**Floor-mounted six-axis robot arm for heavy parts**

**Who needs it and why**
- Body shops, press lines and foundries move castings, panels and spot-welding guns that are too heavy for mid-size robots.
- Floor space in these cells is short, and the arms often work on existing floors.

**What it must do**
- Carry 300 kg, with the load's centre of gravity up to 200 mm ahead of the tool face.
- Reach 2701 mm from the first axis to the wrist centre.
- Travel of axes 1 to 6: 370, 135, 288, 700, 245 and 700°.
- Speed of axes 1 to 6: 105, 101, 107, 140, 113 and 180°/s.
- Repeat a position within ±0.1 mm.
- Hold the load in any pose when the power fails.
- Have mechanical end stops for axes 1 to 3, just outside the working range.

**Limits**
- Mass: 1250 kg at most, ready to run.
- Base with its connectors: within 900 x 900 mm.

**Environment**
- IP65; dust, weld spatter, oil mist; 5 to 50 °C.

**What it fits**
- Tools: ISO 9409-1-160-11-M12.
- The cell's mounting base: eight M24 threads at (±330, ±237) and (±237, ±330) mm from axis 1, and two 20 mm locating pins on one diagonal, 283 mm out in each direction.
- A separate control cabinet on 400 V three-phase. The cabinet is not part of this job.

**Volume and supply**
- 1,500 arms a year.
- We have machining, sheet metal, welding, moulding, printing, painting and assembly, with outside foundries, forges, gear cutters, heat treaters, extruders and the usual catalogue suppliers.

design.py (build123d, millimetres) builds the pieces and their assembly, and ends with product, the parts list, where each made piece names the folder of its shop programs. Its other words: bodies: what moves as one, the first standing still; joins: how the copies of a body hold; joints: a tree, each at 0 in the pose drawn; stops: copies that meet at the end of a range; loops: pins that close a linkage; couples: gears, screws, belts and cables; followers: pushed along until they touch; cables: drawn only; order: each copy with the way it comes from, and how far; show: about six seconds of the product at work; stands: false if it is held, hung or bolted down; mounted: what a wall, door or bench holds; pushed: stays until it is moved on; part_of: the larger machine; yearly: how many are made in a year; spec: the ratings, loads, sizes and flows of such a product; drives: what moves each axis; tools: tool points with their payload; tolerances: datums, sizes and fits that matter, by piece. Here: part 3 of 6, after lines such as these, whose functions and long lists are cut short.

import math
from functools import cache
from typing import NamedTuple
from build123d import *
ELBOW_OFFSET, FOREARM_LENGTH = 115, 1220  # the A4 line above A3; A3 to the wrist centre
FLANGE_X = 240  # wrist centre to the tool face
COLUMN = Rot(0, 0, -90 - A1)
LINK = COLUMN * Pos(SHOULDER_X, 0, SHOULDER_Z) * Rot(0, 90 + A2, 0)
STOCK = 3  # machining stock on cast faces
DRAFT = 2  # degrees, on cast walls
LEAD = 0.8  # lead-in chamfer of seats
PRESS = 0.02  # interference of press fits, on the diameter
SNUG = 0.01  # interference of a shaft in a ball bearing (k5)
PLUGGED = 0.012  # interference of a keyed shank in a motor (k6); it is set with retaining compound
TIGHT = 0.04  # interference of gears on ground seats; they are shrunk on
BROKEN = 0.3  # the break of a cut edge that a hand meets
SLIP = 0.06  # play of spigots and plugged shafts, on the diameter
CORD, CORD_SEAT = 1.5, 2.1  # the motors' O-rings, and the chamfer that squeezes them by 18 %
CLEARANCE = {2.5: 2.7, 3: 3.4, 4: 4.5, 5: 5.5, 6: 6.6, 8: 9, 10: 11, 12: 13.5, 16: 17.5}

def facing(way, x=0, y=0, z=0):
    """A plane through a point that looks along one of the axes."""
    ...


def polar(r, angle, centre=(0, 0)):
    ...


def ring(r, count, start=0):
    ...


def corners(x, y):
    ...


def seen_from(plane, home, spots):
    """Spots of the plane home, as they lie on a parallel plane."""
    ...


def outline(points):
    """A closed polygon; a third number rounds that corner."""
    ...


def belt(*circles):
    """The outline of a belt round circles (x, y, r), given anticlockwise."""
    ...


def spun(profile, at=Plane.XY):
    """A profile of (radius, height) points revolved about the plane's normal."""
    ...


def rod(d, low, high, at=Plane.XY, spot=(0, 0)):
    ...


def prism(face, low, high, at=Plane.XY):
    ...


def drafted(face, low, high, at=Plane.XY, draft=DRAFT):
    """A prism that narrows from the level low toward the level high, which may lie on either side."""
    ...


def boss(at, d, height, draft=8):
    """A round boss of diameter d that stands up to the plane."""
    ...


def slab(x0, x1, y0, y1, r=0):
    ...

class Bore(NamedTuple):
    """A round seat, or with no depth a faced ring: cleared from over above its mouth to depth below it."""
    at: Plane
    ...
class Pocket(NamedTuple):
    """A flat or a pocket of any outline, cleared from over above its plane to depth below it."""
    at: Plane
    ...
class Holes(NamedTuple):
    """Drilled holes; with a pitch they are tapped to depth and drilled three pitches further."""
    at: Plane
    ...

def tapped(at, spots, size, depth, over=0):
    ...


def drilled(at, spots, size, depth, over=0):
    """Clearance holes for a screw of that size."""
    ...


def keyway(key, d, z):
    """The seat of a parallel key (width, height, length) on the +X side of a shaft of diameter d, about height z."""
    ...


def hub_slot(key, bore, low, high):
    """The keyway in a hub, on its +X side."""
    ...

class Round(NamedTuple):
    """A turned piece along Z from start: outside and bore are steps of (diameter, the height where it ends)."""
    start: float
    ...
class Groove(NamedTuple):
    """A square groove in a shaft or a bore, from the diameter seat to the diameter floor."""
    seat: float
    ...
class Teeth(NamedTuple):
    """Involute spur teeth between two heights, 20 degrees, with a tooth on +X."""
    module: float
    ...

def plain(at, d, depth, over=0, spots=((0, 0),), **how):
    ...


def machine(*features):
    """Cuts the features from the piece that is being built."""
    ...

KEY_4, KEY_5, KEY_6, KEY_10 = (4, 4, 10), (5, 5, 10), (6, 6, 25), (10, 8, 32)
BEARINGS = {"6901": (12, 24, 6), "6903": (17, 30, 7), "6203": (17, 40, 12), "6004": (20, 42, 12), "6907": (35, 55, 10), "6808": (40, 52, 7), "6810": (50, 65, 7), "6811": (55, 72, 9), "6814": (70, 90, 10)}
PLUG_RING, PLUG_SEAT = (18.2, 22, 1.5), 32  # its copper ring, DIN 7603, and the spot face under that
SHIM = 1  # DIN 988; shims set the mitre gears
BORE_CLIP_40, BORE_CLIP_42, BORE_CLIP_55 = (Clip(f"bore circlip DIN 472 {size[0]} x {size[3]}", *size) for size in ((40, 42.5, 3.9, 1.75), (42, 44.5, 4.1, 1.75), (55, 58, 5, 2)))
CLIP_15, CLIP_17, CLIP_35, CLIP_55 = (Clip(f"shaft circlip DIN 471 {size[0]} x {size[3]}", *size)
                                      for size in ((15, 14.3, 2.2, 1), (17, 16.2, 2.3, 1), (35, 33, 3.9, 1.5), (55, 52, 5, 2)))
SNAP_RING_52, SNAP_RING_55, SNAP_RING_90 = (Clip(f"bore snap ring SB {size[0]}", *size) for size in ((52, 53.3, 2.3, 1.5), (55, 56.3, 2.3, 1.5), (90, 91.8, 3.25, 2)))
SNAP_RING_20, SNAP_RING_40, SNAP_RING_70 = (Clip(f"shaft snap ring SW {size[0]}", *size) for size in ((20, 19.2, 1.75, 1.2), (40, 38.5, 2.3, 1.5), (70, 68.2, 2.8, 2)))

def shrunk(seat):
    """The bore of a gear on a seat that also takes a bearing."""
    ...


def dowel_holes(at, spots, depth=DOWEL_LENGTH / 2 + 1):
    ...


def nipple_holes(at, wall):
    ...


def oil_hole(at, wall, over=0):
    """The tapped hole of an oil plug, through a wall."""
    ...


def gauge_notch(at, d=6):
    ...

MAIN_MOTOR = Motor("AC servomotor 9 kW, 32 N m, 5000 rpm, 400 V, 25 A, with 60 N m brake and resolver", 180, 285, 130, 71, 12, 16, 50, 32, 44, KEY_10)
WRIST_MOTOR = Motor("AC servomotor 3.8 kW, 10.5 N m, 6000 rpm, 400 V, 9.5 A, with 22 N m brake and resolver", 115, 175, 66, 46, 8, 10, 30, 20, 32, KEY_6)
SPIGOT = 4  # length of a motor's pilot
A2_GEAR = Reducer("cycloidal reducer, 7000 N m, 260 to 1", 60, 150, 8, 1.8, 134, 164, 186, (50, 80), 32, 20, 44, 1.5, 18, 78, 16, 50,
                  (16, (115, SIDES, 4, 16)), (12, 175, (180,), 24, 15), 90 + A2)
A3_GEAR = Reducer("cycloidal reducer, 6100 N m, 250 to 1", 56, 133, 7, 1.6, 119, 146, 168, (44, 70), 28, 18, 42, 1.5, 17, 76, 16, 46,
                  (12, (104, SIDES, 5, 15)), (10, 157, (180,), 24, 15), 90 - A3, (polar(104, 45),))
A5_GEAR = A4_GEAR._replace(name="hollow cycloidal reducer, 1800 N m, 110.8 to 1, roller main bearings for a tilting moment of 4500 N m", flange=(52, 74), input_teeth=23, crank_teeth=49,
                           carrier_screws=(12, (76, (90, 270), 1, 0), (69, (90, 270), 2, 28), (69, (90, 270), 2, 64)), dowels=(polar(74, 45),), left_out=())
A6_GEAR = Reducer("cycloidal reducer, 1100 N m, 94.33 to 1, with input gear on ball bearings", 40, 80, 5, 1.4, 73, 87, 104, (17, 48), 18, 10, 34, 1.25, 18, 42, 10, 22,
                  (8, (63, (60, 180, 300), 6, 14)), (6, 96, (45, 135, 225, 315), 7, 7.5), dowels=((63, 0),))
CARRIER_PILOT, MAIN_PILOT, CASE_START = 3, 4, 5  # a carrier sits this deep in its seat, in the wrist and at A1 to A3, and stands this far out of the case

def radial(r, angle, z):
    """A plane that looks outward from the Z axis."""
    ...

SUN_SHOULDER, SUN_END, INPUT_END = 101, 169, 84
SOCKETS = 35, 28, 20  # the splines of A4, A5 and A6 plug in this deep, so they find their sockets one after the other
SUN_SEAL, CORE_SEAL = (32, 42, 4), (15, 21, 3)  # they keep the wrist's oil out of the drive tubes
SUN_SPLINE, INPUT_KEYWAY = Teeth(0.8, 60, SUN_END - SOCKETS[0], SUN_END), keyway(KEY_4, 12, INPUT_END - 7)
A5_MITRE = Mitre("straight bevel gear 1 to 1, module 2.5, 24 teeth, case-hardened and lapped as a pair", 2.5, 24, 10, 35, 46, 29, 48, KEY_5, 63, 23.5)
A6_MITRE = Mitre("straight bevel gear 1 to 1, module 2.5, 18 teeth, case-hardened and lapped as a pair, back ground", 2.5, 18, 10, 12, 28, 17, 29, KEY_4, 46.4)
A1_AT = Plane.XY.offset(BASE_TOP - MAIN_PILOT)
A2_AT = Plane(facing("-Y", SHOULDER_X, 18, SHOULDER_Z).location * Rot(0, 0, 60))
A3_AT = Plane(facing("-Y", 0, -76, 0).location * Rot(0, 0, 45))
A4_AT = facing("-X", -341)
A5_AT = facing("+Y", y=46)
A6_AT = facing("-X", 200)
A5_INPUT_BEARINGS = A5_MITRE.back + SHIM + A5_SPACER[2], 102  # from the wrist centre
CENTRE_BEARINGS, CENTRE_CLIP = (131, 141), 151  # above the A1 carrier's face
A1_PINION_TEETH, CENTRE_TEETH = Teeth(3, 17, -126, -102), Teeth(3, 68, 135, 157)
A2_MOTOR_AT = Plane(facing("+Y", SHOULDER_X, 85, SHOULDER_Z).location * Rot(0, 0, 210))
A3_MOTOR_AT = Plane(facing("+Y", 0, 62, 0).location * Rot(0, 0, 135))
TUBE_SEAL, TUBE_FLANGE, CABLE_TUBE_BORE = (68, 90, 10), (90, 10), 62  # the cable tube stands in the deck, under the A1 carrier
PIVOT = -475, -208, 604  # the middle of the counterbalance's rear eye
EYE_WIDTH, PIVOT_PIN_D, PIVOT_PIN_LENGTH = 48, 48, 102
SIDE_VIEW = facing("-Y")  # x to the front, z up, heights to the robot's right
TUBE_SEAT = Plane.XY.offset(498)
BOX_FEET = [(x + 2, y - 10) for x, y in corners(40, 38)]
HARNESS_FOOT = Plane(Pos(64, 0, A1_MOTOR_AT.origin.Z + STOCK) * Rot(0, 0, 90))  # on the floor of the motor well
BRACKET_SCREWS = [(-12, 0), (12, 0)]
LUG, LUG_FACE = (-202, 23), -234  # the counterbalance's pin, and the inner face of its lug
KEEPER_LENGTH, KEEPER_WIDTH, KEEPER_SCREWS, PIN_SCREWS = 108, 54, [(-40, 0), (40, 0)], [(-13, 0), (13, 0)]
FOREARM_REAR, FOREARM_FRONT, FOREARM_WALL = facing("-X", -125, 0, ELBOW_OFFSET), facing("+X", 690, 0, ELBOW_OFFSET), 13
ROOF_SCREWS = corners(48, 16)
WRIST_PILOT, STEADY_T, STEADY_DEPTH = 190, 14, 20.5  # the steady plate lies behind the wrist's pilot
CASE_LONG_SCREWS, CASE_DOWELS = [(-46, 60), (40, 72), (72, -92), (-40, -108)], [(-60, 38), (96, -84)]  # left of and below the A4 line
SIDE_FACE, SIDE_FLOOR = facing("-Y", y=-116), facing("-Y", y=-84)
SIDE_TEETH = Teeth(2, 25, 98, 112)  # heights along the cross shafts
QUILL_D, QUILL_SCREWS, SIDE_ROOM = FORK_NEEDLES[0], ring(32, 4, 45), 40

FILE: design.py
A5_COVER_R, A5_COVER_T, A5_COVER_H, DOME_R = A5_GEAR.rim - 0.5, 8, 25, 97
A5_COVER_PLUG = Plane.XY.offset(32)  # on a boss, so that the plug's magnet clears the input shaft by 3.5
A5_COVER_HOLES = {"screws": drilled(Plane.XY.offset(A5_COVER_T), A5_GEAR.case_spots, 10, A5_COVER_T + 1), "oil plug": oil_hole(A5_COVER_PLUG, 20)}


def a5_cover_body(stock=0):
    rim = [(86 + stock / 4, -stock), (A5_COVER_R + stock, -stock), (A5_COVER_R + 0.8 * stock, A5_COVER_T + stock), (DOME_R - 0.76 * stock, A5_COVER_T + stock)]
    seat = A5_COVER_PLUG.origin.Z + stock
    hump = [(PLUG_SEAT / 2 + 2, A5_COVER_H, 3), (PLUG_SEAT / 2 - 2 * stock / (seat - stock - A5_COVER_H), seat), (0, seat)]
    return spun([(0, 16), (80, 16, 3), (86, 0), *rim[not stock:], (84, A5_COVER_H, 12), *hump])


def make_a5_cover():
    with BuildPart() as cover:
        add(a5_cover_body())
        machine(*A5_COVER_HOLES.values())
    return cover.part


# The tool face follows ISO 9409-1-160-11-M12, with its centring bore of 100 H7.
FLANGE_AT = facing("+X", A6_AT.origin.X - CARRIER_PILOT)
FLANGE_T, FLANGE_D, FLANGE_GROOVE = FLANGE_X - FLANGE_AT.origin.X, 200, (188, 19, 25)  # groove: diameter, from, to
FLANGE_FACE, FLANGE_SCREW_SEAT = Plane.XY.offset(FLANGE_T), Plane.XY.offset(FLANGE_T - 10)
FLANGE_BLANK = Round(0, [(FLANGE_D, FLANGE_T)], [(2 * A6_GEAR.face + SLIP, CARRIER_PILOT), (26, 9), (0, FLANGE_T - 24), (100.02, FLANGE_T)], 1)
FLANGE_HOLES = {
    "counterbores": plain(FLANGE_SCREW_SEAT, 14, 0, 10, seen_from(FLANGE_AT, A6_AT, A6_GEAR.carrier_spots), flat=True),
    "carrier screws": drilled(FLANGE_SCREW_SEAT, seen_from(FLANGE_AT, A6_AT, A6_GEAR.carrier_spots), 8, FLANGE_T - 12),
    "tool screws": tapped(FLANGE_FACE, ring(80, 12, 90)[1:], 12, 18),
    "tool dowel": plain(FLANGE_FACE, 12, 14, spots=ring(80, 12, 90)[:1], reamed=True)}
FLANGE_BACK = facing("-Z", z=CARRIER_PILOT)
FLANGE_LOCATORS = {"diamond pin": dowel_holes(FLANGE_BACK, A6_GEAR.dowels), "zero mark": gauge_notch(radial(FLANGE_D / 2, 90, 5), 3)}


def make_tool_flange():
    d, low, high = FLANGE_GROOVE
    with BuildPart() as flange:
        revolve(FLANGE_BLANK.section(), Axis.Z)
        revolve(Plane.XZ * slab(d / 2, FLANGE_D, low, high), Axis.Z, mode=Mode.SUBTRACT)
        chamfer(flange.edges(Select.LAST).filter_by(GeomType.CIRCLE).filter_by_position(Axis.Z, low - 1, high + 1).group_by(SortBy.RADIUS)[-1], BROKEN)
        machine(*FLANGE_HOLES.values(), *FLANGE_LOCATORS.values())
    return flange.part


# ---- Gear case behind the elbow: z points to the rear, from the forearm's rear face ------------
# Its joint faces, and the screws that reach its oil, are set with liquid sealant
WRIST_MODULE, WHEEL_WIDTH = 1.5, 13
CASE_WALL, CASE_DEPTH, PLATE_T = 12, 59, 15
A4_LEVEL, A5_LEVEL, A6_LEVEL = 14, 29, 44
A4_WHEEL_TEETH, A5_WHEEL_TEETH, A6_WHEEL_TEETH, IDLER_TEETH = (Teeth(WRIST_MODULE, count, low, low + WHEEL_WIDTH) for count, low in ((84, A4_LEVEL), (69, A5_LEVEL), (64, A6_LEVEL), (78, A4_LEVEL)))
MOTOR_LEVEL = CASE_DEPTH + PLATE_T
A4_PINION_TEETH, A5_PINION_TEETH, A6_PINION_TEETH = (Teeth(WRIST_MODULE, count, low - MOTOR_LEVEL - 0.5, low + WHEEL_WIDTH - MOTOR_LEVEL + 0.5) for count, low in ((20, A4_LEVEL), (35, A5_LEVEL), (40, A6_LEVEL)))
IDLER_SPOT = polar(A4_WHEEL_TEETH.apart(IDLER_TEETH), -2)
MOTOR_SPOTS = [polar(IDLER_TEETH.apart(A4_PINION_TEETH), -21, IDLER_SPOT), polar(A5_WHEEL_TEETH.apart(A5_PINION_TEETH), -126), polar(A6_WHEEL_TEETH.apart(A6_PINION_TEETH), -23)]
CASE_OUTLINE = [(y, -z, 10) for y, z in ((-106, 123), (14, 123), (130, 104), (250, 90), (250, -30), (168, -82), (-56, -88), (-75, -45), (-106, 0))]
CASE_SHORT_SCREWS = [(150, 68), (237, -30), (190, -77), (-93, -62)]
PLATE_DOWELS, PIN_TIP = [(-88, -85), (95, 74)], 7  # they locate the motor plate, which carries the far end of the idler's pin
CASE_MOUTH, PLATE_TOP = Plane.XY.offset(CASE_DEPTH), Plane.XY.offset(PLATE_T)
CASE_REAR_CUTS = {
    "floor": Pocket(Plane.XY.offset(CASE_WALL), belt((0, 0, 52), (*IDLER_SPOT, 24)), 0, STOCK),
    "seat of the A4 bearing": Bore(Plane.XY.offset(CASE_WALL), 90, 10, 78, lead=LEAD),
    "way of the drive shafts": Bore(Plane.XY.offset(2), 84, 2.5, 78),
    "idler pin": plain(Plane.XY.offset(CASE_WALL), 16, CASE_WALL + 1, spots=[IDLER_SPOT], reamed=True),
    "long screws": drilled(CASE_MOUTH, CASE_LONG_SCREWS, 8, CASE_DEPTH + 1),
    "short screws": tapped(CASE_MOUTH, CASE_SHORT_SCREWS, 8, 17),
    "plate dowels": dowel_holes(CASE_MOUTH, PLATE_DOWELS)}
CASE_FRONT_CUTS = {"dowels": dowel_holes(facing("-Z"), seen_from(facing("-Z"), Plane.XY, CASE_DOWELS))}
CASE_CLAMPS = [(205, 30), (-70, -106), (112, -88)]  # these holes hold the casting on the machine
CASE_CLAMPING = [plain(CASE_MOUTH, 14, 6, STOCK, CASE_CLAMPS, pointed=True), plain(facing("-Z"), 14, 6, STOCK, seen_from(facing("-Z"), Plane.XY, CASE_CLAMPS), pointed=True),
                 plain(CASE_MOUTH, 9, CASE_DEPTH + 1, STOCK, CASE_CLAMPS)]


def case_side(k, along, z):
    """The cast face between corner k of the outline and the next, at a distance along it."""
    a, b = (Vector(corner[:2]) for corner in CASE_OUTLINE[k:k + 2])
    run = (b - a).normalized()
    return Plane(Plane(a + run * along - (0, 0, STOCK), x_dir=run, z_dir=(run.Y, -run.X, 0)).location * Rot(-1, 0, 0) * Pos(0, z + STOCK, 0))


CASE_CLAMP = Plane(case_side(2, 48, 26).location * Rot(0, 0, 90))
CASE_SIDE_HOLES = {"cable clamp": tapped(CASE_CLAMP, [(0, 0)], 8, 17)}
PLATE_PLUGS = [PLATE_TOP.shift_origin((x, y, PLATE_T)) for x, y in ((-22, 42), (121, 46))]  # filler and vent with the arm pointing down, drains with it up
PLATE_HOLES = {f"oil plug {k}": oil_hole(at, PLATE_T + 3) for k, at in enumerate(PLATE_PLUGS, 1)}
PLATE_SCREWS = CASE_LONG_SCREWS + CASE_SHORT_SCREWS
PLATE_OUTER_CUTS = {
    **{f"pilot of motor {k}": Bore(PLATE_TOP.shift_origin((*spot, PLATE_T)), WRIST_MOTOR.pilot, PLATE_T + 0.5, WRIST_MOTOR.pilot - 3, lead=CORD_SEAT) for k, spot in enumerate(MOTOR_SPOTS, 4)},
    "counterbores": plain(PLATE_TOP, 14, 9, spots=PLATE_SCREWS, flat=True),
    "motors": tapped(PLATE_TOP, [(x + u, y + v) for x, y in MOTOR_SPOTS for u, v in WRIST_MOTOR.bolts], 8, PLATE_T + 3)}
PLATE_INNER_CUTS = {
    "seat of the A6 bearing": Bore(facing("-Z"), *BEARINGS["6901"][1:]), "room of the shaft's end": Bore(facing("-Z", z=BEARINGS["6901"][2]), 20, 1.5),
    "seat of the idler's pin": Bore(facing("-Z", *IDLER_SPOT), 16, PIN_TIP + 1, lead=LEAD),
    "dowels": plain(facing("-Z"), 8, 10.5, spots=seen_from(facing("-Z"), Plane.XY, PLATE_DOWELS), reamed=True)}


def case_body(stock=0):
    """Drawn toward the rear: the outside narrows, and the gears' room widens."""
    circles = [(0, 0, 67), (*MOTOR_SPOTS[1], 31), (*IDLER_SPOT, 63), (*MOTOR_SPOTS[0], 21), (*IDLER_SPOT, 63)]
    with BuildPart() as case:
        extrude(Plane.XY.offset(-STOCK) * outline(CASE_OUTLINE), CASE_DEPTH + 2 * STOCK, taper=1)
        add(drafted(belt(*[(x, y, r + 1.5) for x, y, r in circles]), CASE_DEPTH + STOCK, CASE_WALL, draft=1.5), mode=Mode.SUBTRACT)
        add(drafted(belt((0, 0, 50), (*IDLER_SPOT, 22)), CASE_WALL, CASE_WALL + STOCK, draft=10))
        add(Solid.make_cone(38, 39, CASE_WALL + 2 * STOCK, Plane.XY.offset(-STOCK)), mode=Mode.SUBTRACT)
    return case.part


def make_gear_case():
    with BuildPart() as case:
        add(case_body())
        split(bisect_by=Plane.XY)
        split(bisect_by=CASE_MOUTH, keep=Keep.BOTTOM)
        machine(*CASE_REAR_CUTS.values(), *CASE_FRONT_CUTS.values(), *CASE_SIDE_HOLES.values(), *CASE_CLAMPING)
    return case.part


def make_motor_plate():
    with BuildPart() as plate:
        extrude(outline(CASE_OUTLINE), PLATE_T)
        machine(drilled(PLATE_TOP, PLATE_SCREWS, 8, PLATE_T), *PLATE_OUTER_CUTS.values(), *PLATE_INNER_CUTS.values(), *PLATE_HOLES.values())
    return plate.part


class Shaft(NamedTuple):
    """A turned piece with what is cut into it afterwards."""
    blank: Round
    teeth: Teeth = None
    keys: tuple = ()  # keyways on its outside
    slot: tuple = ()  # a keyway in its bore: key, bore, from, to
    ground: tuple = ()  # the diameters that are ground
    grooves: tuple = ()
    socket: tuple = ()  # a broached socket: its corners, from, to
    land: tuple = ()  # where a lip seal runs, hardened by induction: diameter, from, to


def shaped(shaft):
    with BuildPart() as piece:
        revolve(shaft.blank.section(), Axis.Z)
        if shaft.slot:
            add(hub_slot(*shaft.slot), mode=Mode.SUBTRACT)
        if shaft.socket:
            add(prism(outline(shaft.socket[0]), *shaft.socket[1:]), mode=Mode.SUBTRACT)
        if shaft.teeth or shaft.keys or shaft.grooves:
            machine(*[shaft.teeth] * bool(shaft.teeth), *shaft.keys, *shaft.grooves)
    return piece.part


def pinion(motor, teeth, stem):
    """A pinion on its stem, with a keyed shank for the motor's socket; z = 0 is the motor's flange."""
    shank, end = motor.socket + PLUGGED, motor.socket_depth - SPIGOT - 1
    return Shaft(Round(teeth.low, [(teeth.tip, teeth.high), *stem, (shank, end)]), teeth, (keyway(motor.key, motor.socket, (end - SPIGOT) / 2),), ground=(shank,))


def reducer_pinion(gear, reducer_at, motor_at):
    low, high = (motor_at.to_local_coords(reducer_at.offset(level).origin).Z for level in gear.gear_levels[::-1])
    return pinion(MAIN_MOTOR, Teeth(gear.module, gear.input_teeth, round(low) - 1, round(high) + 1), [(21, round(high) + 20), (28, -SPIGOT - 8), (36, -SPIGOT)])


A1_PINION = pinion(MAIN_MOTOR, A1_PINION_TEETH, [(42, -SPIGOT)])
A2_PINION, A3_PINION = reducer_pinion(A2_GEAR, A2_AT, A2_MOTOR_AT), reducer_pinion(A3_GEAR, A3_AT, A3_MOTOR_AT)
A4_PINION, A5_PINION, A6_PINION = (pinion(WRIST_MOTOR, teeth, [(24, -SPIGOT)]) for teeth in (A4_PINION_TEETH, A5_PINION_TEETH, A6_PINION_TEETH))

# The shafts in the wrist; z runs outward from the apex of their mitre gears.
A4_END = A4_AT.origin.X - SUN_END  # the rear ends of the wrist's shafts
A5_END, A6_END, RUN_OUT = A4_END - 46, A4_END - 82, 10  # RUN_OUT: the neck behind a spline, for the hob
A5_SPLINE, A6_SPLINE = Teeth(0.8, 37, -A5_END - SOCKETS[1], -A5_END), Teeth(0.5, 27, -A6_END - SOCKETS[2], -A6_END)
WRIST_WIDTH = BEARINGS["6907"][2]
NECK_BEARINGS = A5_MITRE.back + SHIM, -A4_AT.origin.X - WRIST_WIDTH
SMALL_NEEDLES, CROSS_NEEDLES = (15, 21, 12), (20, 26, 16)
THRUST_CAGE, THRUST_RACE, REAR_WASHER = (15.1, 28, 2), (15.1, 28, 1), (15.1, 24, 1.5)  # they hold the A6 wrist shaft both ways
CORE_FRONT = A6_MITRE.back + THRUST_CAGE[2] + THRUST_RACE[2]

CORE_BEARINGS, CORE_CLIP = (CORE_FRONT, 70, -A5_END - CORE_SEAL[2] - SMALL_NEEDLES[2]), -A5_END + REAR_WASHER[2] + 0.1
# The first needle cup gets its interference from the mitre gear that is shrunk on over it.
A5_WRIST_SHAFT = Shaft(Round(CORE_FRONT, [(35 + SNUG, NECK_BEARINGS[0] + WRIST_WIDTH), (39, NECK_BEARINGS[1]), (35 + SNUG, -A4_AT.origin.X + 5), (SUN_SEAL[0], A5_SPLINE.low - RUN_OUT),
                                          (27.4, A5_SPLINE.low), (A5_SPLINE.tip, -A5_END)],
                             [(21, CORE_BEARINGS[1] - 10), (21 - PRESS, CORE_BEARINGS[1] + SMALL_NEEDLES[2]), (17, CORE_BEARINGS[2]), (21 - PRESS, -A5_END)]),
                       A5_SPLINE, (keyway(KEY_5, 35, A5_MITRE.back - 7),), ground=(35 + SNUG, SUN_SEAL[0]), grooves=(CLIP_35.groove(-A4_AT.origin.X),),
                       land=(SUN_SEAL[0], -A4_END - 14, -A4_END + 6))
A6_WRIST_SHAFT = Shaft(Round(A6_MITRE.front - 1, [(A6_MITRE.bore + SNUG, A6_MITRE.back), (SMALL_NEEDLES[0], A6_SPLINE.low - RUN_OUT), (12, A6_SPLINE.low), (A6_SPLINE.tip, -A6_END)]),
                       A6_SPLINE, (keyway(KEY_4, 12, A6_MITRE.front + 5.5),), ground=(A6_MITRE.bore + SNUG, SMALL_NEEDLES[0]), grooves=(CLIP_15.groove(CORE_CLIP),))
A5_INPUT_TEETH, A5_INPUT_CLIP = Teeth(A5_GEAR.module, A5_GEAR.input_teeth, *(A5_AT.origin.Y + level for level in A5_GEAR.gear_levels)), A5_INPUT_BEARINGS[1] + WRIST_WIDTH
A5_INPUT = Shaft(Round(CORE_FRONT, [(35 + SNUG, A5_INPUT_BEARINGS[0] + WRIST_WIDTH), (39, A5_INPUT_BEARINGS[1]), (35 + SNUG, A5_INPUT_CLIP + 3.5), (25, A5_INPUT_TEETH.low),
                                    (A5_INPUT_TEETH.tip, A5_INPUT_TEETH.high)]),
                 A5_INPUT_TEETH, (keyway(KEY_5, 35, A5_MITRE.back - 7),), ground=(35 + SNUG,), grooves=(CLIP_35.groove(A5_INPUT_CLIP),))
QUILL_START, QUILL_SEAT, QUILL_END, QUILL_BEARING = 33, -SIDE_FLOOR.origin.Y, 97, 80
QUILL_CLIP = QUILL_BEARING + BEARINGS["6203"][2]
QUILL = Shaft(Round(QUILL_START, [(QUILL_D, QUILL_SEAT), (2 * SIDE_ROOM - 4, QUILL_END)], [(CROSS_NEEDLES[1] - PRESS, QUILL_START + CROSS_NEEDLES[2]), (23, QUILL_BEARING - 1), (33, QUILL_BEARING), (40, QUILL_END)]),
              ground=(QUILL_D, CROSS_NEEDLES[1] - PRESS, 40), grooves=(BORE_CLIP_40.groove(QUILL_CLIP),))
QUILL_HOLES = {"screws": drilled(Plane.XY.offset(QUILL_END), QUILL_SCREWS, 5, QUILL_END - QUILL_SEAT + 1)}
CROSS_SHAFT = Shaft(Round(A6_MITRE.front - 1, [(A6_MITRE.bore + SNUG, A6_MITRE.back + SHIM), (CROSS_NEEDLES[0], QUILL_BEARING), (17 + SNUG, SIDE_TEETH.high)]),
                    keys=(keyway(KEY_4, 12, A6_MITRE.front + 5.5), keyway(KEY_5, 17, SIDE_TEETH.low + 5)), ground=(A6_MITRE.bore + SNUG, CROSS_NEEDLES[0], 17 + SNUG))
SIDE_GEAR = Shaft(Round(QUILL_CLIP, [(24, QUILL_CLIP + 1), (30, SIDE_TEETH.low), (SIDE_TEETH.tip, SIDE_TEETH.high)], [(shrunk(17), SIDE_TEETH.high)], 0.4),
                  SIDE_TEETH, slot=(KEY_5, 17, QUILL_CLIP, SIDE_TEETH.high), ground=(shrunk(17),))
IDLER_SPACER, SIDE_WIDTH = (17.1, 24, 1.5), BEARINGS["6903"][2]
SIDE_BEARINGS = QUILL_END + 0.5, QUILL_END + 0.5 + SIDE_WIDTH + IDLER_SPACER[2]
SIDE_IDLER_TEETH = SIDE_TEETH._replace(low=SIDE_BEARINGS[0], high=SIDE_BEARINGS[1] + SIDE_WIDTH)
SIDE_IDLER = Shaft(Round(SIDE_BEARINGS[0], [(SIDE_TEETH.tip, SIDE_IDLER_TEETH.high)], [(30, SIDE_BEARINGS[0] + SIDE_WIDTH), (26, SIDE_BEARINGS[1]), (30, SIDE_IDLER_TEETH.high)], 0.4),
                   SIDE_IDLER_TEETH, ground=(30,))
SIDE_PIN = Shaft(Round(QUILL_SEAT - 16, [(16 + PRESS, QUILL_SEAT), (21, SIDE_BEARINGS[0]), (17 + SNUG, -SIDE_FACE.origin.Y)]), ground=(16 + PRESS, 17 + SNUG),
                 grooves=(CLIP_17.groove(SIDE_IDLER_TEETH.high),))  # the cover keeps it in

# The three drive shafts run one inside the other; z is that of the gear case.
WRIST_LEVEL = FOREARM_REAR.origin.X - FOREARM_LENGTH  # where the wrist centre lies
A4_MOUTH, A5_MOUTH, A6_MOUTH = (WRIST_LEVEL - end - depth for end, depth in zip((A4_END, A5_END, A6_END), SOCKETS))
STEADY_BEARING = FOREARM_REAR.origin.X - FOREARM_FRONT.origin.X + STEADY_DEPTH - STEADY_T
STEADY_CLIP, STEADY_WIDTH, FLOAT = STEADY_BEARING - CLIP_55.t - 0.1, BEARINGS["6811"][2], 0.6  # FLOAT: for the aluminium arm as it warms
STEADY_PLATE = Shaft(Round(0, [(WRIST_PILOT + SLIP + TIGHT, STEADY_T)], [(72, STEADY_WIDTH + FLOAT), (66, STEADY_T)], LEAD))
RING_LENGTH = 12  # bronze rings keep the inner sockets within 0.2 of the middle until the wrist is plugged on, and then run free
A5_STEADY, A6_STEADY = (Shaft(Round(0, [(bore - 0.4, RING_LENGTH)], [(seat, RING_LENGTH)], 0.4)) for bore, seat in ((44, 40), (28, 22)))
# The hub of the A4 wheel is shrunk onto a pilot and drives through a spline: 94 N m at the drive's peak, 4 MPa on its flanks.
A4_HUB, A4_PILOT, A4_SPLINE = -28, 54, Teeth(0.8, 62, -3, 8)
TUBE_BEARING = A4_SPLINE.high + 1  # of the A5 tube, in the A4 wheel
TUBE_CLIP = TUBE_BEARING + BEARINGS["6808"][2]
# Three seals keep the gear case's oil out of the arm and the tubes: on the A4 wheel's hub, on the A5 tube and on the A6 shaft.
A4_SEAL, A5_SEAL, A6_SEAL = (65, 80, 8), (40, 52, 5), (22, 30, 4)
A5_SEAL_LEVEL, A6_SEAL_LEVEL = TUBE_CLIP + 3, A5_WHEEL_TEETH.high - A6_SEAL[2]
A5_HUB, A5_SEAT = A5_SEAL_LEVEL + A5_SEAL[2] + 1, 38
IDLER_CLIP = A4_LEVEL + 1 + BEARINGS["6004"][2]  # a circlip and a snap ring behind its bearing hold the idler in mesh


def spline_socket(spline, mouth):
    return spline.socket(), mouth, mouth + spline.high - spline.low + 0.8


A4_WHEEL = Shaft(Round(A4_HUB, [(A4_SEAL[0], 2), (70 + SNUG, CASE_WALL), (75, A4_LEVEL), (A4_WHEEL_TEETH.tip, A4_WHEEL_TEETH.high)],
                       [(A4_PILOT, A4_SPLINE.low), (A4_SPLINE.socket_bore, TUBE_BEARING), (A5_SEAL[1], A4_WHEEL_TEETH.high)]),
                 A4_WHEEL_TEETH, ground=(A4_SEAL[0], 70 + SNUG, A4_PILOT, A5_SEAL[1]), grooves=(SNAP_RING_52.groove(TUBE_CLIP),), socket=(A4_SPLINE.socket(), A4_SPLINE.low, TUBE_BEARING))
A5_WHEEL = Shaft(Round(A5_HUB, [(48, A5_LEVEL), (A5_WHEEL_TEETH.tip, A5_WHEEL_TEETH.high)], [(shrunk(A5_SEAT), A5_WHEEL_TEETH.high)]), A5_WHEEL_TEETH,
                 slot=(KEY_5, A5_SEAT, A5_HUB, A5_WHEEL_TEETH.high), ground=(shrunk(A5_SEAT),))
A6_WHEEL = Shaft(Round(A6_LEVEL, [(A6_WHEEL_TEETH.tip, A6_WHEEL_TEETH.high)], [(20, A6_WHEEL_TEETH.high)]), A6_WHEEL_TEETH, slot=(KEY_5, 20, A6_LEVEL, A6_WHEEL_TEETH.high), ground=(20,))
IDLER = Shaft(Round(A4_LEVEL, [(IDLER_TEETH.tip, IDLER_TEETH.high), (54, IDLER_CLIP + 6)], [(37, A4_LEVEL + 1), (42, IDLER_CLIP + 6)]), IDLER_TEETH, ground=(42,),
              grooves=(BORE_CLIP_42.groove(IDLER_CLIP),))
IDLER_PIN = Shaft(Round(1, [(16 + PRESS, CASE_WALL), (26, A4_LEVEL + 1), (20 + SNUG, IDLER_CLIP + 4), (19, CASE_DEPTH - 0.3), (16 - SLIP / 2, CASE_DEPTH + PIN_TIP)], edge=0.4),
                  ground=(16 + PRESS, 20 + SNUG), grooves=(SNAP_RING_20.groove(IDLER_CLIP),))
A4_TUBE = Shaft(Round(A4_MOUTH, [(54.5, STEADY_CLIP - 4), (55 + SNUG, STEADY_BEARING + STEADY_WIDTH), (60, A4_HUB), (A4_PILOT + TIGHT, A4_SPLINE.low - RUN_OUT), (47.4, A4_SPLINE.low),
                                 (A4_SPLINE.tip, A4_SPLINE.high)], [(SUN_SPLINE.socket_bore, A4_MOUTH + SOCKETS[0] + 5), (44, A4_SPLINE.high)]),
                A4_SPLINE, ground=(55 + SNUG, A4_PILOT + TIGHT), grooves=(CLIP_55.groove(STEADY_CLIP),), socket=spline_socket(SUN_SPLINE, A4_MOUTH))
A5_TUBE = Shaft(Round(A5_MOUTH, [(40 + TIGHT, A5_MOUTH + RING_LENGTH), (42, TUBE_BEARING), (A5_SEAL[0] + SNUG, A5_HUB), (A5_SEAT + SNUG, A5_WHEEL_TEETH.high)],
                      [(A5_SPLINE.socket_bore, A5_MOUTH + SOCKETS[1] + 5), (28, A6_SEAL_LEVEL), (A6_SEAL[1], A5_WHEEL_TEETH.high)], 0.4),
                keys=(keyway(KEY_5, A5_SEAT, A5_LEVEL + 3.5),), ground=(40 + TIGHT, A5_SEAL[0] + SNUG, A5_SEAT + SNUG), grooves=(SNAP_RING_40.groove(TUBE_CLIP),),
                socket=spline_socket(A5_SPLINE, A5_MOUTH), land=(A5_SEAL[0], A5_SEAL_LEVEL, A5_HUB))
A6_SHAFT = Shaft(Round(A6_MOUTH, [(22 + TIGHT, A6_MOUTH + RING_LENGTH), (25, A6_SEAL_LEVEL - 4), (A6_SEAL[0], A6_LEVEL), (20 + TIGHT, A6_WHEEL_TEETH.high), (15, CASE_DEPTH), (12 + SNUG, CASE_DEPTH + 6)],
                       [(A6_SPLINE.socket_bore, A6_MOUTH + SOCKETS[2] + 5), (0, CASE_DEPTH + 6)], 0.6),
                 keys=(keyway(KEY_5, 20, A6_LEVEL + WHEEL_WIDTH / 2),), ground=(22 + TIGHT, A6_SEAL[0], 20 + TIGHT, 12 + SNUG), socket=spline_socket(A6_SPLINE, A6_MOUTH),
                 land=(A6_SEAL[0], A6_SEAL_LEVEL - 2, A6_LEVEL))

# The cable tube carries the A1 centre gear on a short seat, and the column's seal runs on its hardened end; z is that of the A1 carrier.
TUBE_END, TUBE_LAND, TUBE_RING = TUBE_SEAT.origin.Z - A1_AT.origin.Z + 5, 30, (86, 2)
CABLE_TUBE = Shaft(Round(-TUBE_FLANGE[1], [(TUBE_FLANGE[0] + TIGHT, 0), (74, CENTRE_BEARINGS[0]), (70 + SNUG, CENTRE_CLIP + 5), (TUBE_SEAL[0], TUBE_END)],
                         [(CABLE_TUBE_BORE, TUBE_END)], 1),
                   ground=(70 + SNUG, TUBE_SEAL[0]), grooves=(Groove(TUBE_FLANGE[0], TUBE_RING[0] + 0.8, -6.4, -3.6), SNAP_RING_70.groove(CENTRE_CLIP)),
                   land=(TUBE_SEAL[0], TUBE_END - TUBE_LAND, TUBE_END))


def make_a1_pinion():
    return shaped(A1_PINION)


def make_a2_pinion():
    return shaped(A2_PINION)


def make_a3_pinion():
    return shaped(A3_PINION)


def make_a4_pinion():
    return shaped(A4_PINION)


def make_a5_pinion():
    return shaped(A5_PINION)


def make_a6_pinion():
    return shaped(A6_PINION)


def make_a4_wheel():
    return shaped(A4_WHEEL)


def make_a5_wheel():
    return shaped(A5_WHEEL)


def make_a6_wheel():
    return shaped(A6_WHEEL)


def make_idler():
    return shaped(IDLER)


def make_idler_pin():
    return shaped(IDLER_PIN)


def make_a4_drive_tube():
    return shaped(A4_TUBE)


def make_a5_drive_tube():
    return shaped(A5_TUBE)


def make_a6_drive_shaft():
    return shaped(A6_SHAFT)


def make_a5_wrist_shaft():
    return shaped(A5_WRIST_SHAFT)


def make_a6_wrist_shaft():
    return shaped(A6_WRIST_SHAFT)


def make_a5_input_shaft():
    return shaped(A5_INPUT)


def make_cross_shaft():
    return shaped(CROSS_SHAFT)


def make_side_gear():
    return shaped(SIDE_GEAR)


def make_side_idler():
    return shaped(SIDE_IDLER)


def make_side_pin():
    return shaped(SIDE_PIN)


def make_steady_plate():
    return shaped(STEADY_PLATE)


def make_a5_steady_ring():
    return shaped(A5_STEADY)


def make_a6_steady_ring():
    return shaped(A6_STEADY)


def make_cable_tube():
    return shaped(CABLE_TUBE)


def make_quill():
    with BuildPart() as quill:
        add(shaped(QUILL))
        machine(*QUILL_HOLES.values())
    return quill.part


# ---- Counterbalance: x runs from the rear pivot along the rod ---------------------------------
# Filled to 115 bar with the rod in, it pulls on 2023 mm2. At A2 = -5 the stroke is 244 and the lever 193: 173 bar, 35 kN, 6.8 kN m.
# As a real gas the nitrogen reaches 258 bar in a fast move at 55 C, 74 % of the 350 at which the disc bursts and for which the accumulators are rated.
# A fast return at 5 C lets it fall to 83 bar; the switch opens below 70.
LUG_PIN = (COLUMN.inverse() * LINK * Pos(LUG[0], PIVOT[1], LUG[1])).position - PIVOT
BALANCE = COLUMN * Pos(PIVOT) * Rot(0, -math.degrees(math.atan2(LUG_PIN.Z, LUG_PIN.X)), 0)
BALANCE_LENGTH, ALONG = LUG_PIN.length, facing("+X")
BARREL_D, BARREL_BORE, BARREL_X, ROD_D = 70, 60, (112, 412), 32
BARREL_THREAD, BARREL_SPIGOT = (63, 1.5), 69  # the spigot is turned true to the bore, and centres the barrel in the head
OVERRUN = 16  # the piston may run this far into the head: it is still 4.7 off the floor with the buffer's sleeve squeezed flat
PISTON_X, PISTON_LENGTH, RELIEF = 133, 36, 4  # RELIEF: the undercut behind a thread
NEEDLES = PIVOT_PIN_D, 62, 40
STUD, ROD_LAND, LOCK_RING_T = 24, 12, 12  # a thread's length; how far the rod's body goes into the piston


class Eye(NamedTuple):
    """A cast eye about Z; its neck points along +X."""
    r: float
    neck: float
    reach: float
    thread: tuple
    nipple: float  # the angle of its grease nipple

    @property
    def nipple_at(self):
        return radial(self.r, self.nipple, 0)

    @property
    def grease_holes(self):
        return nipple_holes(self.nipple_at, self.r - NEEDLES[1] / 2 + 1)

    def cuts(self):
        end = facing("+X", self.reach)
        return ({"face": Bore(Plane.XY.offset(EYE_WIDTH / 2), 2 * self.r + 2, 0, 54, STOCK + 1), "bore": Bore(Plane.XY.offset(EYE_WIDTH / 2), NEEDLES[1] - PRESS, EYE_WIDTH + 1 + STOCK, 54, lead=LEAD)},
                {"back": Bore(facing("-Z", z=-EYE_WIDTH / 2), 2 * self.r + 2, 0, NEEDLES[1], STOCK + 1)},
                {"end of the neck": Bore(end, self.neck + 4, 0, 0, STOCK), "thread": Holes(end, [(0, 0)], self.thread[0], STUD + 3, self.thread[1])})


REAR_EYE, ROD_EYE = Eye(62, BARREL_D, 80, (35, 1.5), 90), Eye(42, 44, 70, (30, 1.5), -60)
BREATHER_AT = facing("+Y", 54, 56)
BREATHER_HOLES = {"breather": Holes(BREATHER_AT, [(0, 0)], 10, 11, 1), "air way": plain(BREATHER_AT, 6, 54)}
SET_SCREW_AT = facing("+Y", ROD_EYE.reach - 13, ROD_EYE.thread[0] / 2)  # it locks the rod in its eye
SET_SCREW_HOLE = tapped(SET_SCREW_AT.offset(ROD_EYE.neck / 2 + 1 - SET_SCREW_AT.origin.Y), [(0, 0)], 6, 11)
# The plug is done up hard in the barrel, and turned in the rear eye until the head stands upright; the lock ring keeps it so. All threads are set with locking compound.
PLUG_SHOULDER = REAR_EYE.reach + LOCK_RING_T + RELIEF
END_PLUG = Shaft(Round(REAR_EYE.reach - STUD, [(REAR_EYE.thread[0], PLUG_SHOULDER - RELIEF), (REAR_EYE.thread[0] - 2.4, PLUG_SHOULDER), (BARREL_D, BARREL_X[0]),
                                               (BARREL_THREAD[0] - 2.4, BARREL_X[0] + RELIEF), (BARREL_THREAD[0], PISTON_X - 3)], [(6, PISTON_X - 3)], 1))
LOCK_RING = Shaft(Round(0, [(BARREL_D, LOCK_RING_T)], [(REAR_EYE.thread[0], LOCK_RING_T)], 1))
PLUG_SPANNER, RING_SPANNER = (plain(radial(BARREL_D / 2, -90, z), 6, 7, pointed=True) for z in ((PLUG_SHOULDER + BARREL_X[0]) / 2, LOCK_RING_T / 2))  # for a hook spanner
BARREL = Shaft(Round(BARREL_X[0], [(BARREL_D, BARREL_X[1] - 13), (BARREL_SPIGOT, BARREL_X[1])], [(BARREL_THREAD[0], PISTON_X + 1), (BARREL_BORE, BARREL_X[1])], 1.2))
PISTON_GROOVE, STUD_RING = (BARREL_BORE - 8, 8, 15), (28, 2)  # diameter, from, to; the O-ring in the rod's groove, squeezed by 18 %
PISTON = Shaft(Round(0, [(BARREL_BORE - 0.08, PISTON_LENGTH)], [(ROD_EYE.thread[0], PISTON_LENGTH - ROD_LAND), (ROD_D + SLIP, PISTON_LENGTH)]))
PISTON_SPANNER = plain(facing("-Z"), 4, 5, spots=ring(21, 2), pointed=True)
ROD_LENGTH, ROD_NECK, ROD_SOCKET = round(BALANCE_LENGTH - ROD_EYE.reach - PISTON_X - STUD), ROD_EYE.thread[0] - 2.4, 12  # a hexagon key holds the rod by its socket
ROD = Shaft(Round(-STUD, [(ROD_EYE.thread[0], -RELIEF), (ROD_NECK, 0), (ROD_D, ROD_LENGTH), (ROD_NECK, ROD_LENGTH + RELIEF), (ROD_EYE.thread[0], ROD_LENGTH + STUD)],
                  [(ROD_SOCKET, 14 - STUD), (0, ROD_LENGTH + STUD)], 0.6),
            grooves=(Groove(ROD_D, STUD_RING[0] + 0.8, 4.6, 7.4),), socket=(ring((ROD_SOCKET + 0.1) / math.sqrt(3), 6), -STUD, 10 - STUD))
ROD_AT = ALONG.offset(BALANCE_LENGTH - ROD_EYE.reach - ROD_LENGTH)
ROD_SEAL, GLAND_PILOT = (ROD_D, 40, 6), 46
HEAD_REAR, HEAD_FRONT, HEAD_SIDES, HEAD_BOTTOM = facing("-X", 400), facing("+X", 458), (-44, 40), -108
GALLERY, PORT_TILT = (430, -22), 28
PORTS = [Plane((x, GALLERY[1], z), x_dir=(0, 1, 0), z_dir=(-polar(1, PORT_TILT)[0], 0, way * polar(1, PORT_TILT)[1])) for x, z, way in ((408, 92, 1), (396, -86, -1))]
ACCUMULATORS = (136, 78), (122, 80)  # diameter; its middle from the port
GAUGE_PORT, SWITCH_PORT, FILLER_PORT = (facing("-Y", GALLERY[0], HEAD_SIDES[0], z) for z in (58, 22, -30))
SWITCH_LEAD = 90, 62, 32  # where the lead leaves the switch: behind, below and beside its port
GALLERY_MOUTH = facing("-Z", *GALLERY, HEAD_BOTTOM)
GLAND_DEPTH, GLAND_RELIEF = 12, 0.2  # it seats on its flange, and its pilot stays off the floor
GLAND = Shaft(Round(GLAND_RELIEF - GLAND_DEPTH, [(GLAND_PILOT - SLIP, 0), (BARREL_D, 10)], [(ROD_D + SLIP, 10)]))
GLAND_SCREWS = ring(29, 4, 45)
GLAND_HOLES = {"screws": drilled(Plane.XY.offset(10), GLAND_SCREWS, 6, 11)}
HEAD_REAR_CUTS = {"seat of the barrel": Bore(HEAD_REAR, BARREL_SPIGOT + SLIP, BARREL_X[1] - HEAD_REAR.origin.X, lead=LEAD), "oil room": Bore(HEAD_REAR.offset(-12), 50, 22),
                  "overrun of the piston": Bore(HEAD_REAR.offset(-12), BARREL_BORE + 1, OVERRUN, 50)}
HEAD_FRONT_CUTS = {"seat of the gland": Bore(HEAD_FRONT, GLAND_PILOT, GLAND_DEPTH, lead=LEAD), "seat of the rod seal": Bore(HEAD_FRONT.offset(-GLAND_DEPTH), ROD_SEAL[1], 6.5), "way of the rod": Bore(HEAD_FRONT.offset(-18.5), ROD_D + 0.4, 6.5),
                   "gland": tapped(HEAD_FRONT, GLAND_SCREWS, 6, 12)}
HEAD_RELIEF = Pocket(facing("+Y", y=HEAD_SIDES[1]), slab(362, 474, 38, 124, 11), 24)  # clears the column when the arm leans back
HEAD_HOLES = {
    "gallery": plain(GALLERY_MOUTH, 14, 191, pointed=True), "plug of the gallery": Holes(GALLERY_MOUTH, [(0, 0)], 16, 11, 1.5),
    **{f"accumulator {k}": Holes(at, [(0, 0)], 18, 15, 1.5, pointed=True) for k, at in enumerate(PORTS, 1)},
    "way to the lower accumulator": plain(PORTS[1], 8, 36, pointed=True),
    **{f"port {k}": Holes(at, [(0, 0)], 12, 11, 1.5, pointed=True) for k, at in enumerate((GAUGE_PORT, SWITCH_PORT, FILLER_PORT), 1)}}
PIVOT_PIN = Shaft(Round(-PIVOT_PIN_LENGTH, [(PIVOT_PIN_D, 0)], edge=1), ground=(PIVOT_PIN_D,))
PIVOT_PIN_HOLES = {"screws": tapped(Plane.XY, PIN_SCREWS, 10, 18), "screws of the eye plate": tapped(Plane(facing("-Z", z=-PIVOT_PIN_LENGTH).location * Rot(0, 0, 123)), PIN_SCREWS, 10, 18)}
RETAINER_T, END_PLATE_D, EYE_PLATE_D = 6, 100, 72  # the eye plate keeps the rod's eye on its pin


def eye_body(eye):
    half = EYE_WIDTH / 2 + STOCK
    with BuildPart() as body:
        revolve(Plane.XZ * outline([(0, -half), (eye.r - 1, -half, 5), (eye.r, 0), (eye.r - 1, half, 5), (0, half)]), Axis.Z)
        add(spun([(0, 20), (EYE_WIDTH / 2 - 2, 20), (EYE_WIDTH / 2 - 1, eye.r + 2), (eye.neck / 2, eye.r + 12, 6), (eye.neck / 2, eye.reach + STOCK), (0, eye.reach + STOCK)], ALONG) if eye is REAR_EYE else
            spun([(0, 20), (eye.neck / 2 + 1, 20), (eye.neck / 2, eye.reach + STOCK), (0, eye.reach + STOCK)], ALONG))
        add(prism(Pos(eye.reach + STOCK - 0.1, 0) * outline([(0, 0), (-1.4, -40), (9, -40), (9, 40), (-1.4, 40)]), -40, 40, SIDE_VIEW), mode=Mode.SUBTRACT)  # draft on the neck's end
        if eye is REAR_EYE:
            add(spun([(0, -40), (14, -40), (11, 2), (0, 2.5)], BREATHER_AT))
        add([Solid.make_cone(27, 28, half, facing(way)) for way in ("+Z", "-Z")], mode=Mode.SUBTRACT)
    return body.part


def make_rear_eye():
    with BuildPart() as eye:
        add(eye_body(REAR_EYE))
        machine(*[cut for cuts in REAR_EYE.cuts() for cut in cuts.values()], Bore(BREATHER_AT, 26, 0, 0, STOCK), *BREATHER_HOLES.values(), *REAR_EYE.grease_holes.values())
    return eye.part


def make_rod_eye():
    with BuildPart() as eye:
        add(eye_body(ROD_EYE))
        machine(*[cut for cuts in ROD_EYE.cuts() for cut in cuts.values()], SET_SCREW_HOLE, *ROD_EYE.grease_holes.values())
    return eye.part


def head_outline():
    (a, b), (c, d) = ([tuple(at.from_local_coords((0, way * side)))[::2] for side in (-20, 20)] for at, way in zip(PORTS, (-1, 1)))
    rear, front = HEAD_REAR.origin.X, HEAD_FRONT.origin.X
    return outline([(rear, -58, 11), (*c, 3), (*d, 3), (d[0] + 6, HEAD_BOTTOM, 3), (front, HEAD_BOTTOM, 10), (front, 96, 10), (*b, 3), (*a, 3), (rear, 58, 11)])


def make_cylinder_head():
    with BuildPart() as head:
        extrude(facing("-Y", y=HEAD_SIDES[1]) * head_outline(), HEAD_SIDES[1] - HEAD_SIDES[0])
        machine(*HEAD_REAR_CUTS.values(), *HEAD_FRONT_CUTS.values(), HEAD_RELIEF, *HEAD_HOLES.values())
    return head.part


def make_end_plug():
    with BuildPart() as plug:
        revolve(END_PLUG.blank.section(), Axis.Z)
        machine(PLUG_SPANNER)
    return plug.part


def make_lock_ring():
    with BuildPart() as lock:
        revolve(LOCK_RING.blank.section(), Axis.Z)
        machine(RING_SPANNER)
    return lock.part


def make_barrel():
    return shaped(BARREL)


def make_piston_rod():
    return shaped(ROD)


def make_piston():
    d, low, high = PISTON_GROOVE
    with BuildPart() as piston:
        revolve(PISTON.blank.section(), Axis.Z)
        revolve(Plane.XZ * slab(d / 2, BARREL_BORE, low, high), Axis.Z, mode=Mode.SUBTRACT)
        machine(PISTON_SPANNER)
    return piston.part


def make_gland():
    with BuildPart() as gland:
        revolve(GLAND.blank.section(), Axis.Z)
        machine(*GLAND_HOLES.values())
    return gland.part


def make_pivot_pin():
    with BuildPart() as pin:
        revolve(PIVOT_PIN.blank.section(), Axis.Z)
        machine(*PIVOT_PIN_HOLES.values())
    return pin.part


def pin_plate(d):
    with BuildPart() as plate:
        with BuildSketch():
            Circle(d / 2)
            with Locations(*PIN_SCREWS):
                Circle(CLEARANCE[10] / 2, mode=Mode.SUBTRACT)
        extrude(amount=RETAINER_T)
    return plate.part


def make_end_plate():
    return pin_plate(END_PLATE_D)


def make_eye_plate():
    return pin_plate(EYE_PLATE_D)


def make_set_screw():
    with BuildPart() as screw:
        revolve(Round(-6, [(6, 0)], edge=0.8).section(), Axis.Z)
        with BuildSketch():
            RegularPolygon(1.5, 6, major_radius=False)
        extrude(amount=-3.5, mode=Mode.SUBTRACT)
    return screw.part


def make_bursting_plug():
    """The disc lies under a closed cap, whose four cross holes break the jet"""
    with BuildPart() as plug:
        revolve(Round(-8, [(16, 0), (21, 3)], [(6, 0), (0, 3)]).section(), Axis.Z)
        with BuildSketch(Plane.XY.offset(3)):
            RegularPolygon(8.5, 6, major_radius=False)
        extrude(amount=9)
        add([rod(8, 0.5, 9), *[rod(4, -11, 11, facing(way, z=6.5)) for way in ("+X", "+Y")]], mode=Mode.SUBTRACT)
    return plug.part


def make_keeper():
    with BuildPart() as keeper:
        with BuildSketch():
            SlotOverall(KEEPER_LENGTH, KEEPER_WIDTH)
            with Locations(*PIN_SCREWS, *KEEPER_SCREWS):
                Circle(CLEARANCE[10] / 2, mode=Mode.SUBTRACT)
        extrude(amount=RETAINER_T)
    return keeper.part


def make_u_cup(inner, outer, width):
    """Its lips open toward +Z, and are squeezed by 15 %."""
    a, b = inner / 2, outer / 2
    with BuildPart() as seal:
        revolve(Plane.XZ * outline([(a + 0.3, 0), (b - 0.3, 0), (b + 0.35, width), (b - 1, width), ((a + b) / 2, width / 2), (a + 1, width), (a - 0.35, width)]), Axis.Z)
    return seal.part


def make_accumulator(d, middle):
    r, band = d / 2, 6
    with BuildPart() as shell:  # two deep-drawn halves, the oil port and the capped gas valve
        revolve(Plane.XZ * outline([(4, -13), (9, -13), (9, 0), (17, 0), (17, middle - r), (r, middle - r, r - 18), (r, middle + r, r - 18), (15, middle + r), (15, middle + r + 16, 3),
                                    (0, middle + r + 16), (0, middle + r - band), (r - band, middle + r - band, r - 22), (r - band, middle - r + band, r - 22), (4, middle - r + band)]), Axis.Z)
        add(Solid.make_torus(r - 2, 3).moved(Pos(0, 0, middle)))  # the weld between them
    return shell.part


def elbow():
    """A banjo fitting on an M12 x 1.5 stud; its outlet is on +X."""
    return spun([(2, -9), (6, -9), (6, 0), (11, 0), (11, 44, 2), (0, 44), (0, 20), (2, 20)])


def make_gauge():
    with BuildPart() as gauge:
        add([elbow(), rod(13, 0, 24, facing("+X", z=26))])
        add(spun([(0, 10), (32, 10, 3), (32, 34), (34, 34), (34, 42, 2), (30, 42), (30, 39), (0, 39)], Plane((48, 0, 0))))
        add(prism(outline([(40, -2), (72, 0), (40, 2)]), 39, 40))  # the pointer
        add([prism(slab(22, 28, -0.4, 0.4), 38.7, 39, Plane(Pos(48, 0) * Rot(0, 0, angle))) for angle in range(-120, 121, 15)], mode=Mode.SUBTRACT)  # a tick every 25 bar
    return gauge.part


def make_pressure_switch():
    with BuildPart() as switch:
        add(elbow())
        reach, drop, level = SWITCH_LEAD
        add(Solid.revolve(Round(0, [(16, 24), (27, 44), (30, 78)], edge=1).section(), 360, Axis.Z).moved(facing("+X", z=level).location))
        stem = facing("+Y", reach - 30, 0, level)  # its angled plug hangs from the side
        add([rod(11, 0, drop - 22, stem), rod(15, drop - 22, drop + 8, stem), rod(13, reach - 30, reach, facing("+X", 0, drop, level))])
    return switch.part


def make_fitting(d, length, steps):
    """Filling coupling and breather: a stud, a body and a cap."""
    with BuildPart() as fitting:
        revolve(Round(-length, [(d, 0), *steps], [(3, 4), (0, steps[-1][1])], 1).section(), Axis.Z)
    return fitting.part


def make_bellows():
    folds, start, pitch = 6, 16, 8
    outer = [(r, start + pitch * (k + share)) for k in range(folds) for r, share in ((40, 0), (50, 0.4), (50, 0.6))]
    end, cuff, lip = start + folds * pitch, BARREL_D / 2 - 0.5, ROD_D / 2 + 0.1
    with BuildPart() as bellows:
        revolve(Plane.XZ * outline([(cuff, 0), (cuff + 3, 0), (cuff + 3, start), *outer, (40, end), (lip + 3.5, end + 2), (lip + 3.5, end + 8), (lip, end + 8), (lip, end),
                                    (37.5, end - 2), *[(r - 2.5, z) for r, z in outer[:0:-1]], (cuff + 1, start + 2), (cuff, start)]), Axis.Z)
        revolve(Plane.XZ * slab(cuff + 3, cuff + 4, 1, 9), Axis.Z)  # its clamping band
    return bellows.part


# ---- Brackets, resolver box and connectors ----------------------------------------------------
SHEET_T = 5
CONDUIT_D, CLAMP_HEIGHT, CLAMP_WIDTH = 50, 40, 30


class Angle(NamedTuple):
    """A sheet bent once: the foot lies on z = 0 toward -y, the wall stands on y = 0; both outlines start and end at the bend."""
    span: tuple
    foot: list
    wall: list
    foot_holes: list  # x, y, diameter
    wall_holes: list = []  # x, z, diameter

    def leg(self, points, holes, level):
        with BuildSketch() as sketch:
            add(outline([(self.span[1], level), *points, (self.span[0], level)]))
            for x, y, d in holes:
                with Locations((x, y)):
                    Circle(d / 2, mode=Mode.SUBTRACT)
        return sketch.sketch.face()

    def legs(self):
        return self.leg(self.foot, self.foot_holes, -SHEET_T), self.leg(self.wall, self.wall_holes, 2 * SHEET_T)


def bent(angle):
    foot, wall = angle.legs()
    with BuildPart() as bracket:
        extrude(foot, SHEET_T)
        add(Solid.revolve(facing("-Y", y=-SHEET_T) * slab(*angle.span, 0, SHEET_T), 90, Axis((0, -SHEET_T, 2 * SHEET_T), (1, 0, 0))))
        extrude(facing("-Y", y=SHEET_T) * wall, SHEET_T)
    return bracket.part


SIDE_RISE, REAR_RISE, POST_RISE, HARNESS_RISE = 38, 34, 20, HARNESS_FOOT.origin.X - CLAMP_HEIGHT - SHEET_T
SIDE_CLAMP, REAR_CLAMP, ROOF_CLAMP, HARNESS_CLAMP = (-16, 96), (0, 28), (-219, -79), (0, 64)


def post(wall, holes=(), rise=POST_RISE, span=(-22, 22)):
    """A bracket on a foot whose two screws lie at rise from the wall."""
    return Angle(span, [(x, -rise - 11, 5) for x in span[::-1]], wall, [(x, -rise, CLEARANCE[6]) for x, _ in BRACKET_SCREWS], list(holes))


SIDE_BRACKET = post([(22, 40), (2, 116, 6), (-34, 116, 6), (-34, 70, 10), (-22, 40, 10)], [(*SIDE_CLAMP, CLEARANCE[8])], SIDE_RISE)
REAR_BRACKET = post([(22, 46, 6), (-22, 46, 6)], [(*REAR_CLAMP, CLEARANCE[8])], REAR_RISE)
SUPPLY_BRACKET = post([(30, 66, 8), (44, 92, 8), (42, 124, 5), (22, 128, 5), (20, 146, 4), (-2, 148, 4), (-4, 132, 5), (-92, 144, 5), (-96, 110, 5), (-30, 96, 8)], [(9, 112, 9), (-78, 126, 7), (-52, 122, 7)], span=(-30, 30))
FORK_BRACKET = post([(22, 24, 6), (74, 44, 8), (74, 128, 6), (94, 140, 6), (94, 168, 6), (76, 168, 6), (74, 150, 5), (-4, 150, 5), (-6, 168, 6), (-24, 168, 6), (-24, 140, 6), (-8, 128, 6), (-8, 76, 8), (-36, 30, 8)], span=(-36, 22))
HARNESS_BRACKET = post([(22, 84, 6), (-22, 84, 6)], [(*HARNESS_CLAMP, CLEARANCE[8])], HARNESS_RISE)  # it holds the harness on the axis of A1
ROOF_EDGE = 95  # the roof plate's bend, left of the arm's middle
ROOF_PLATE = Angle((-66, 70), [(70, -150, 8), (-66, -150, 8), (-90, -112, 10), (-266, -112, 8), (-266, -46, 8), (-90, -46, 10), (-66, -22, 10)], [(70, 23, 4), (-10, 34, 6), (-66, 34, 6)],
                   [(x, y - ROOF_EDGE, CLEARANCE[8]) for x, y in ROOF_SCREWS] + [(*ROOF_CLAMP, CLEARANCE[8])], [(-48, 24, 7), (-22, 24, 7)])


def make_side_bracket():
    return bent(SIDE_BRACKET)


def make_rear_bracket():
    return bent(REAR_BRACKET)


def make_supply_bracket():
    return bent(SUPPLY_BRACKET)


def make_fork_bracket():
    return bent(FORK_BRACKET)


def make_harness_bracket():
    return bent(HARNESS_BRACKET)


def make_roof_plate():
    return bent(ROOF_PLATE)


CLAMP_THREAD, CLAMP_FLOOR = tapped(facing("-Z"), [(0, 0)], 8, 13), Plane.XY.offset(6)


@cache
def make_conduit_clamp(sunk=False):
    """It stands on z = 0, and the conduit runs along X; its two halves are drawn as one."""
    with BuildPart() as clamp:
        with BuildSketch(facing("+X", -CLAMP_WIDTH / 2)):
            add(outline([(-24, 0), (24, 0), (38, 26, 4), (38, 50, 4), (20, 74, 14), (-20, 74, 14), (-38, 50, 4), (-38, 26, 4)]))
            with Locations((0, CLAMP_HEIGHT)):
                Circle(CONDUIT_D / 2 + 0.3, mode=Mode.SUBTRACT)
        extrude(amount=CLAMP_WIDTH)
        machine(*([drilled(CLAMP_FLOOR, [(0, 0)], 8, 7), plain(CLAMP_FLOOR, 14, 0, 12, flat=True)] if sunk else [CLAMP_THREAD]))
    return clamp.part

# The five leads that cross A1: diameter, and place in the harness clamp. They twist between it and the glands of the connector box, by 260 degrees a metre at most.
HARNESS = [(13, (-15, 4)), (13, (-10, -11)), (9, (4, -16)), (5, (16, -11)), (26, (8, 8))]


def make_harness_clamp():
    with BuildPart() as clamp:
        add(make_conduit_clamp())
        with BuildSketch(facing("+X", 2 - CLAMP_WIDTH / 2, 0, CLAMP_HEIGHT)):  # its rubber insert
            Circle(CONDUIT_D / 2 + 1)
            for d, spot in HARNESS:
                with Locations(spot):
                    Circle(d / 2, mode=Mode.SUBTRACT)
        extrude(amount=CLAMP_WIDTH - 4)
    return clamp.part


@cache
def make_tube_bush():
    """It lines a mouth of the cable tube"""
    r = CABLE_TUBE_BORE / 2
    with BuildPart() as bush:
        revolve(Plane.XZ * outline([(r - 3, -25, 1), (r - 0.8, -25), (r, -23), (r, 0), (r + 4, 0), (r + 4, 6, 1.5), (r - 3, 6, 5)]), Axis.Z)
    return bush.part


BOX_X, BOX_Y, BOX_HEIGHT, BOX_WALL, BOX_FLOOR, LID_T = 75, 80, 86, 5, 6, 3
BOX_RIM, BOARD_AT = Plane.XY.offset(BOX_HEIGHT), Plane.XY.offset(20)
LID_SCREWS, BOARD_SCREWS = corners(BOX_X - 9, BOX_Y - 9), corners(55, 47)
BOARD_SIZE, BOARD_T = (120, 104), 1.6
DATA_PLUG, SWITCH_PLUG, RESOLVER_PLUGS = (-52, 32), (-52, -14), [(-38 + 29 * k, y) for y in (44, -44) for k in range(3)]  # pin 1 of the board's sockets
LID_GASKET_T, LID_GASKET_SET = 3, 2  # free and squeezed
BOX_GLANDS = [Plane(Pos(BOX_X, y, BOX_HEIGHT + STOCK) * Rot(0, 90 + DRAFT, 0) * Pos(34, 0, 0)) for y in (-40, 0, 40)]
BOX_HOLES = {"feet": drilled(Plane.XY.offset(BOX_FLOOR), BOX_FEET, 6, BOX_FLOOR + 1), "lid": tapped(BOX_RIM, LID_SCREWS, 4, 11), "board": tapped(BOARD_AT, BOARD_SCREWS, 3, 8)}
BOX_GLAND_HOLES = {f"gland {k}": Holes(at, [(0, 0)], 25, BOX_WALL + 4, 1.5) for k, at in enumerate(BOX_GLANDS, 1)}


def box_mouth(half_x=BOX_X, half_y=BOX_Y):
    w, h = half_x - BOX_WALL, half_y - BOX_WALL
    return outline([(sx * x, sy * y, r) for sx, sy in corners(1, 1) for x, y, r in ((w, h - 12, 4), (w - 12, h - 12, 3), (w - 12, h, 4))[::sx * sy]])


def box_body():
    top = BOX_HEIGHT + STOCK
    with BuildPart() as box:
        add(drafted(slab(-BOX_X, BOX_X, -BOX_Y, BOX_Y, 8), top, 0))
        add(drafted(box_mouth(), top, BOX_FLOOR), mode=Mode.SUBTRACT)
        add([boss(BOARD_AT.shift_origin((x, y, BOARD_AT.origin.Z)), 8, BOARD_AT.origin.Z - 3) for x, y in BOARD_SCREWS])
    return box.part


def make_resolver_box():
    with BuildPart() as box:
        add(box_body())
        split(bisect_by=BOX_RIM, keep=Keep.BOTTOM)
        machine(*BOX_HOLES.values(), *BOX_GLAND_HOLES.values())
    return box.part


def lid_face():
    with BuildSketch() as sketch:
        RectangleRounded(2 * BOX_X, 2 * BOX_Y, 8)
        with Locations(*LID_SCREWS):
            Circle(CLEARANCE[4] / 2, mode=Mode.SUBTRACT)
    return sketch.sketch.face()


def make_box_lid():
    with BuildPart() as lid:
        extrude(lid_face(), LID_T)
    return lid.part
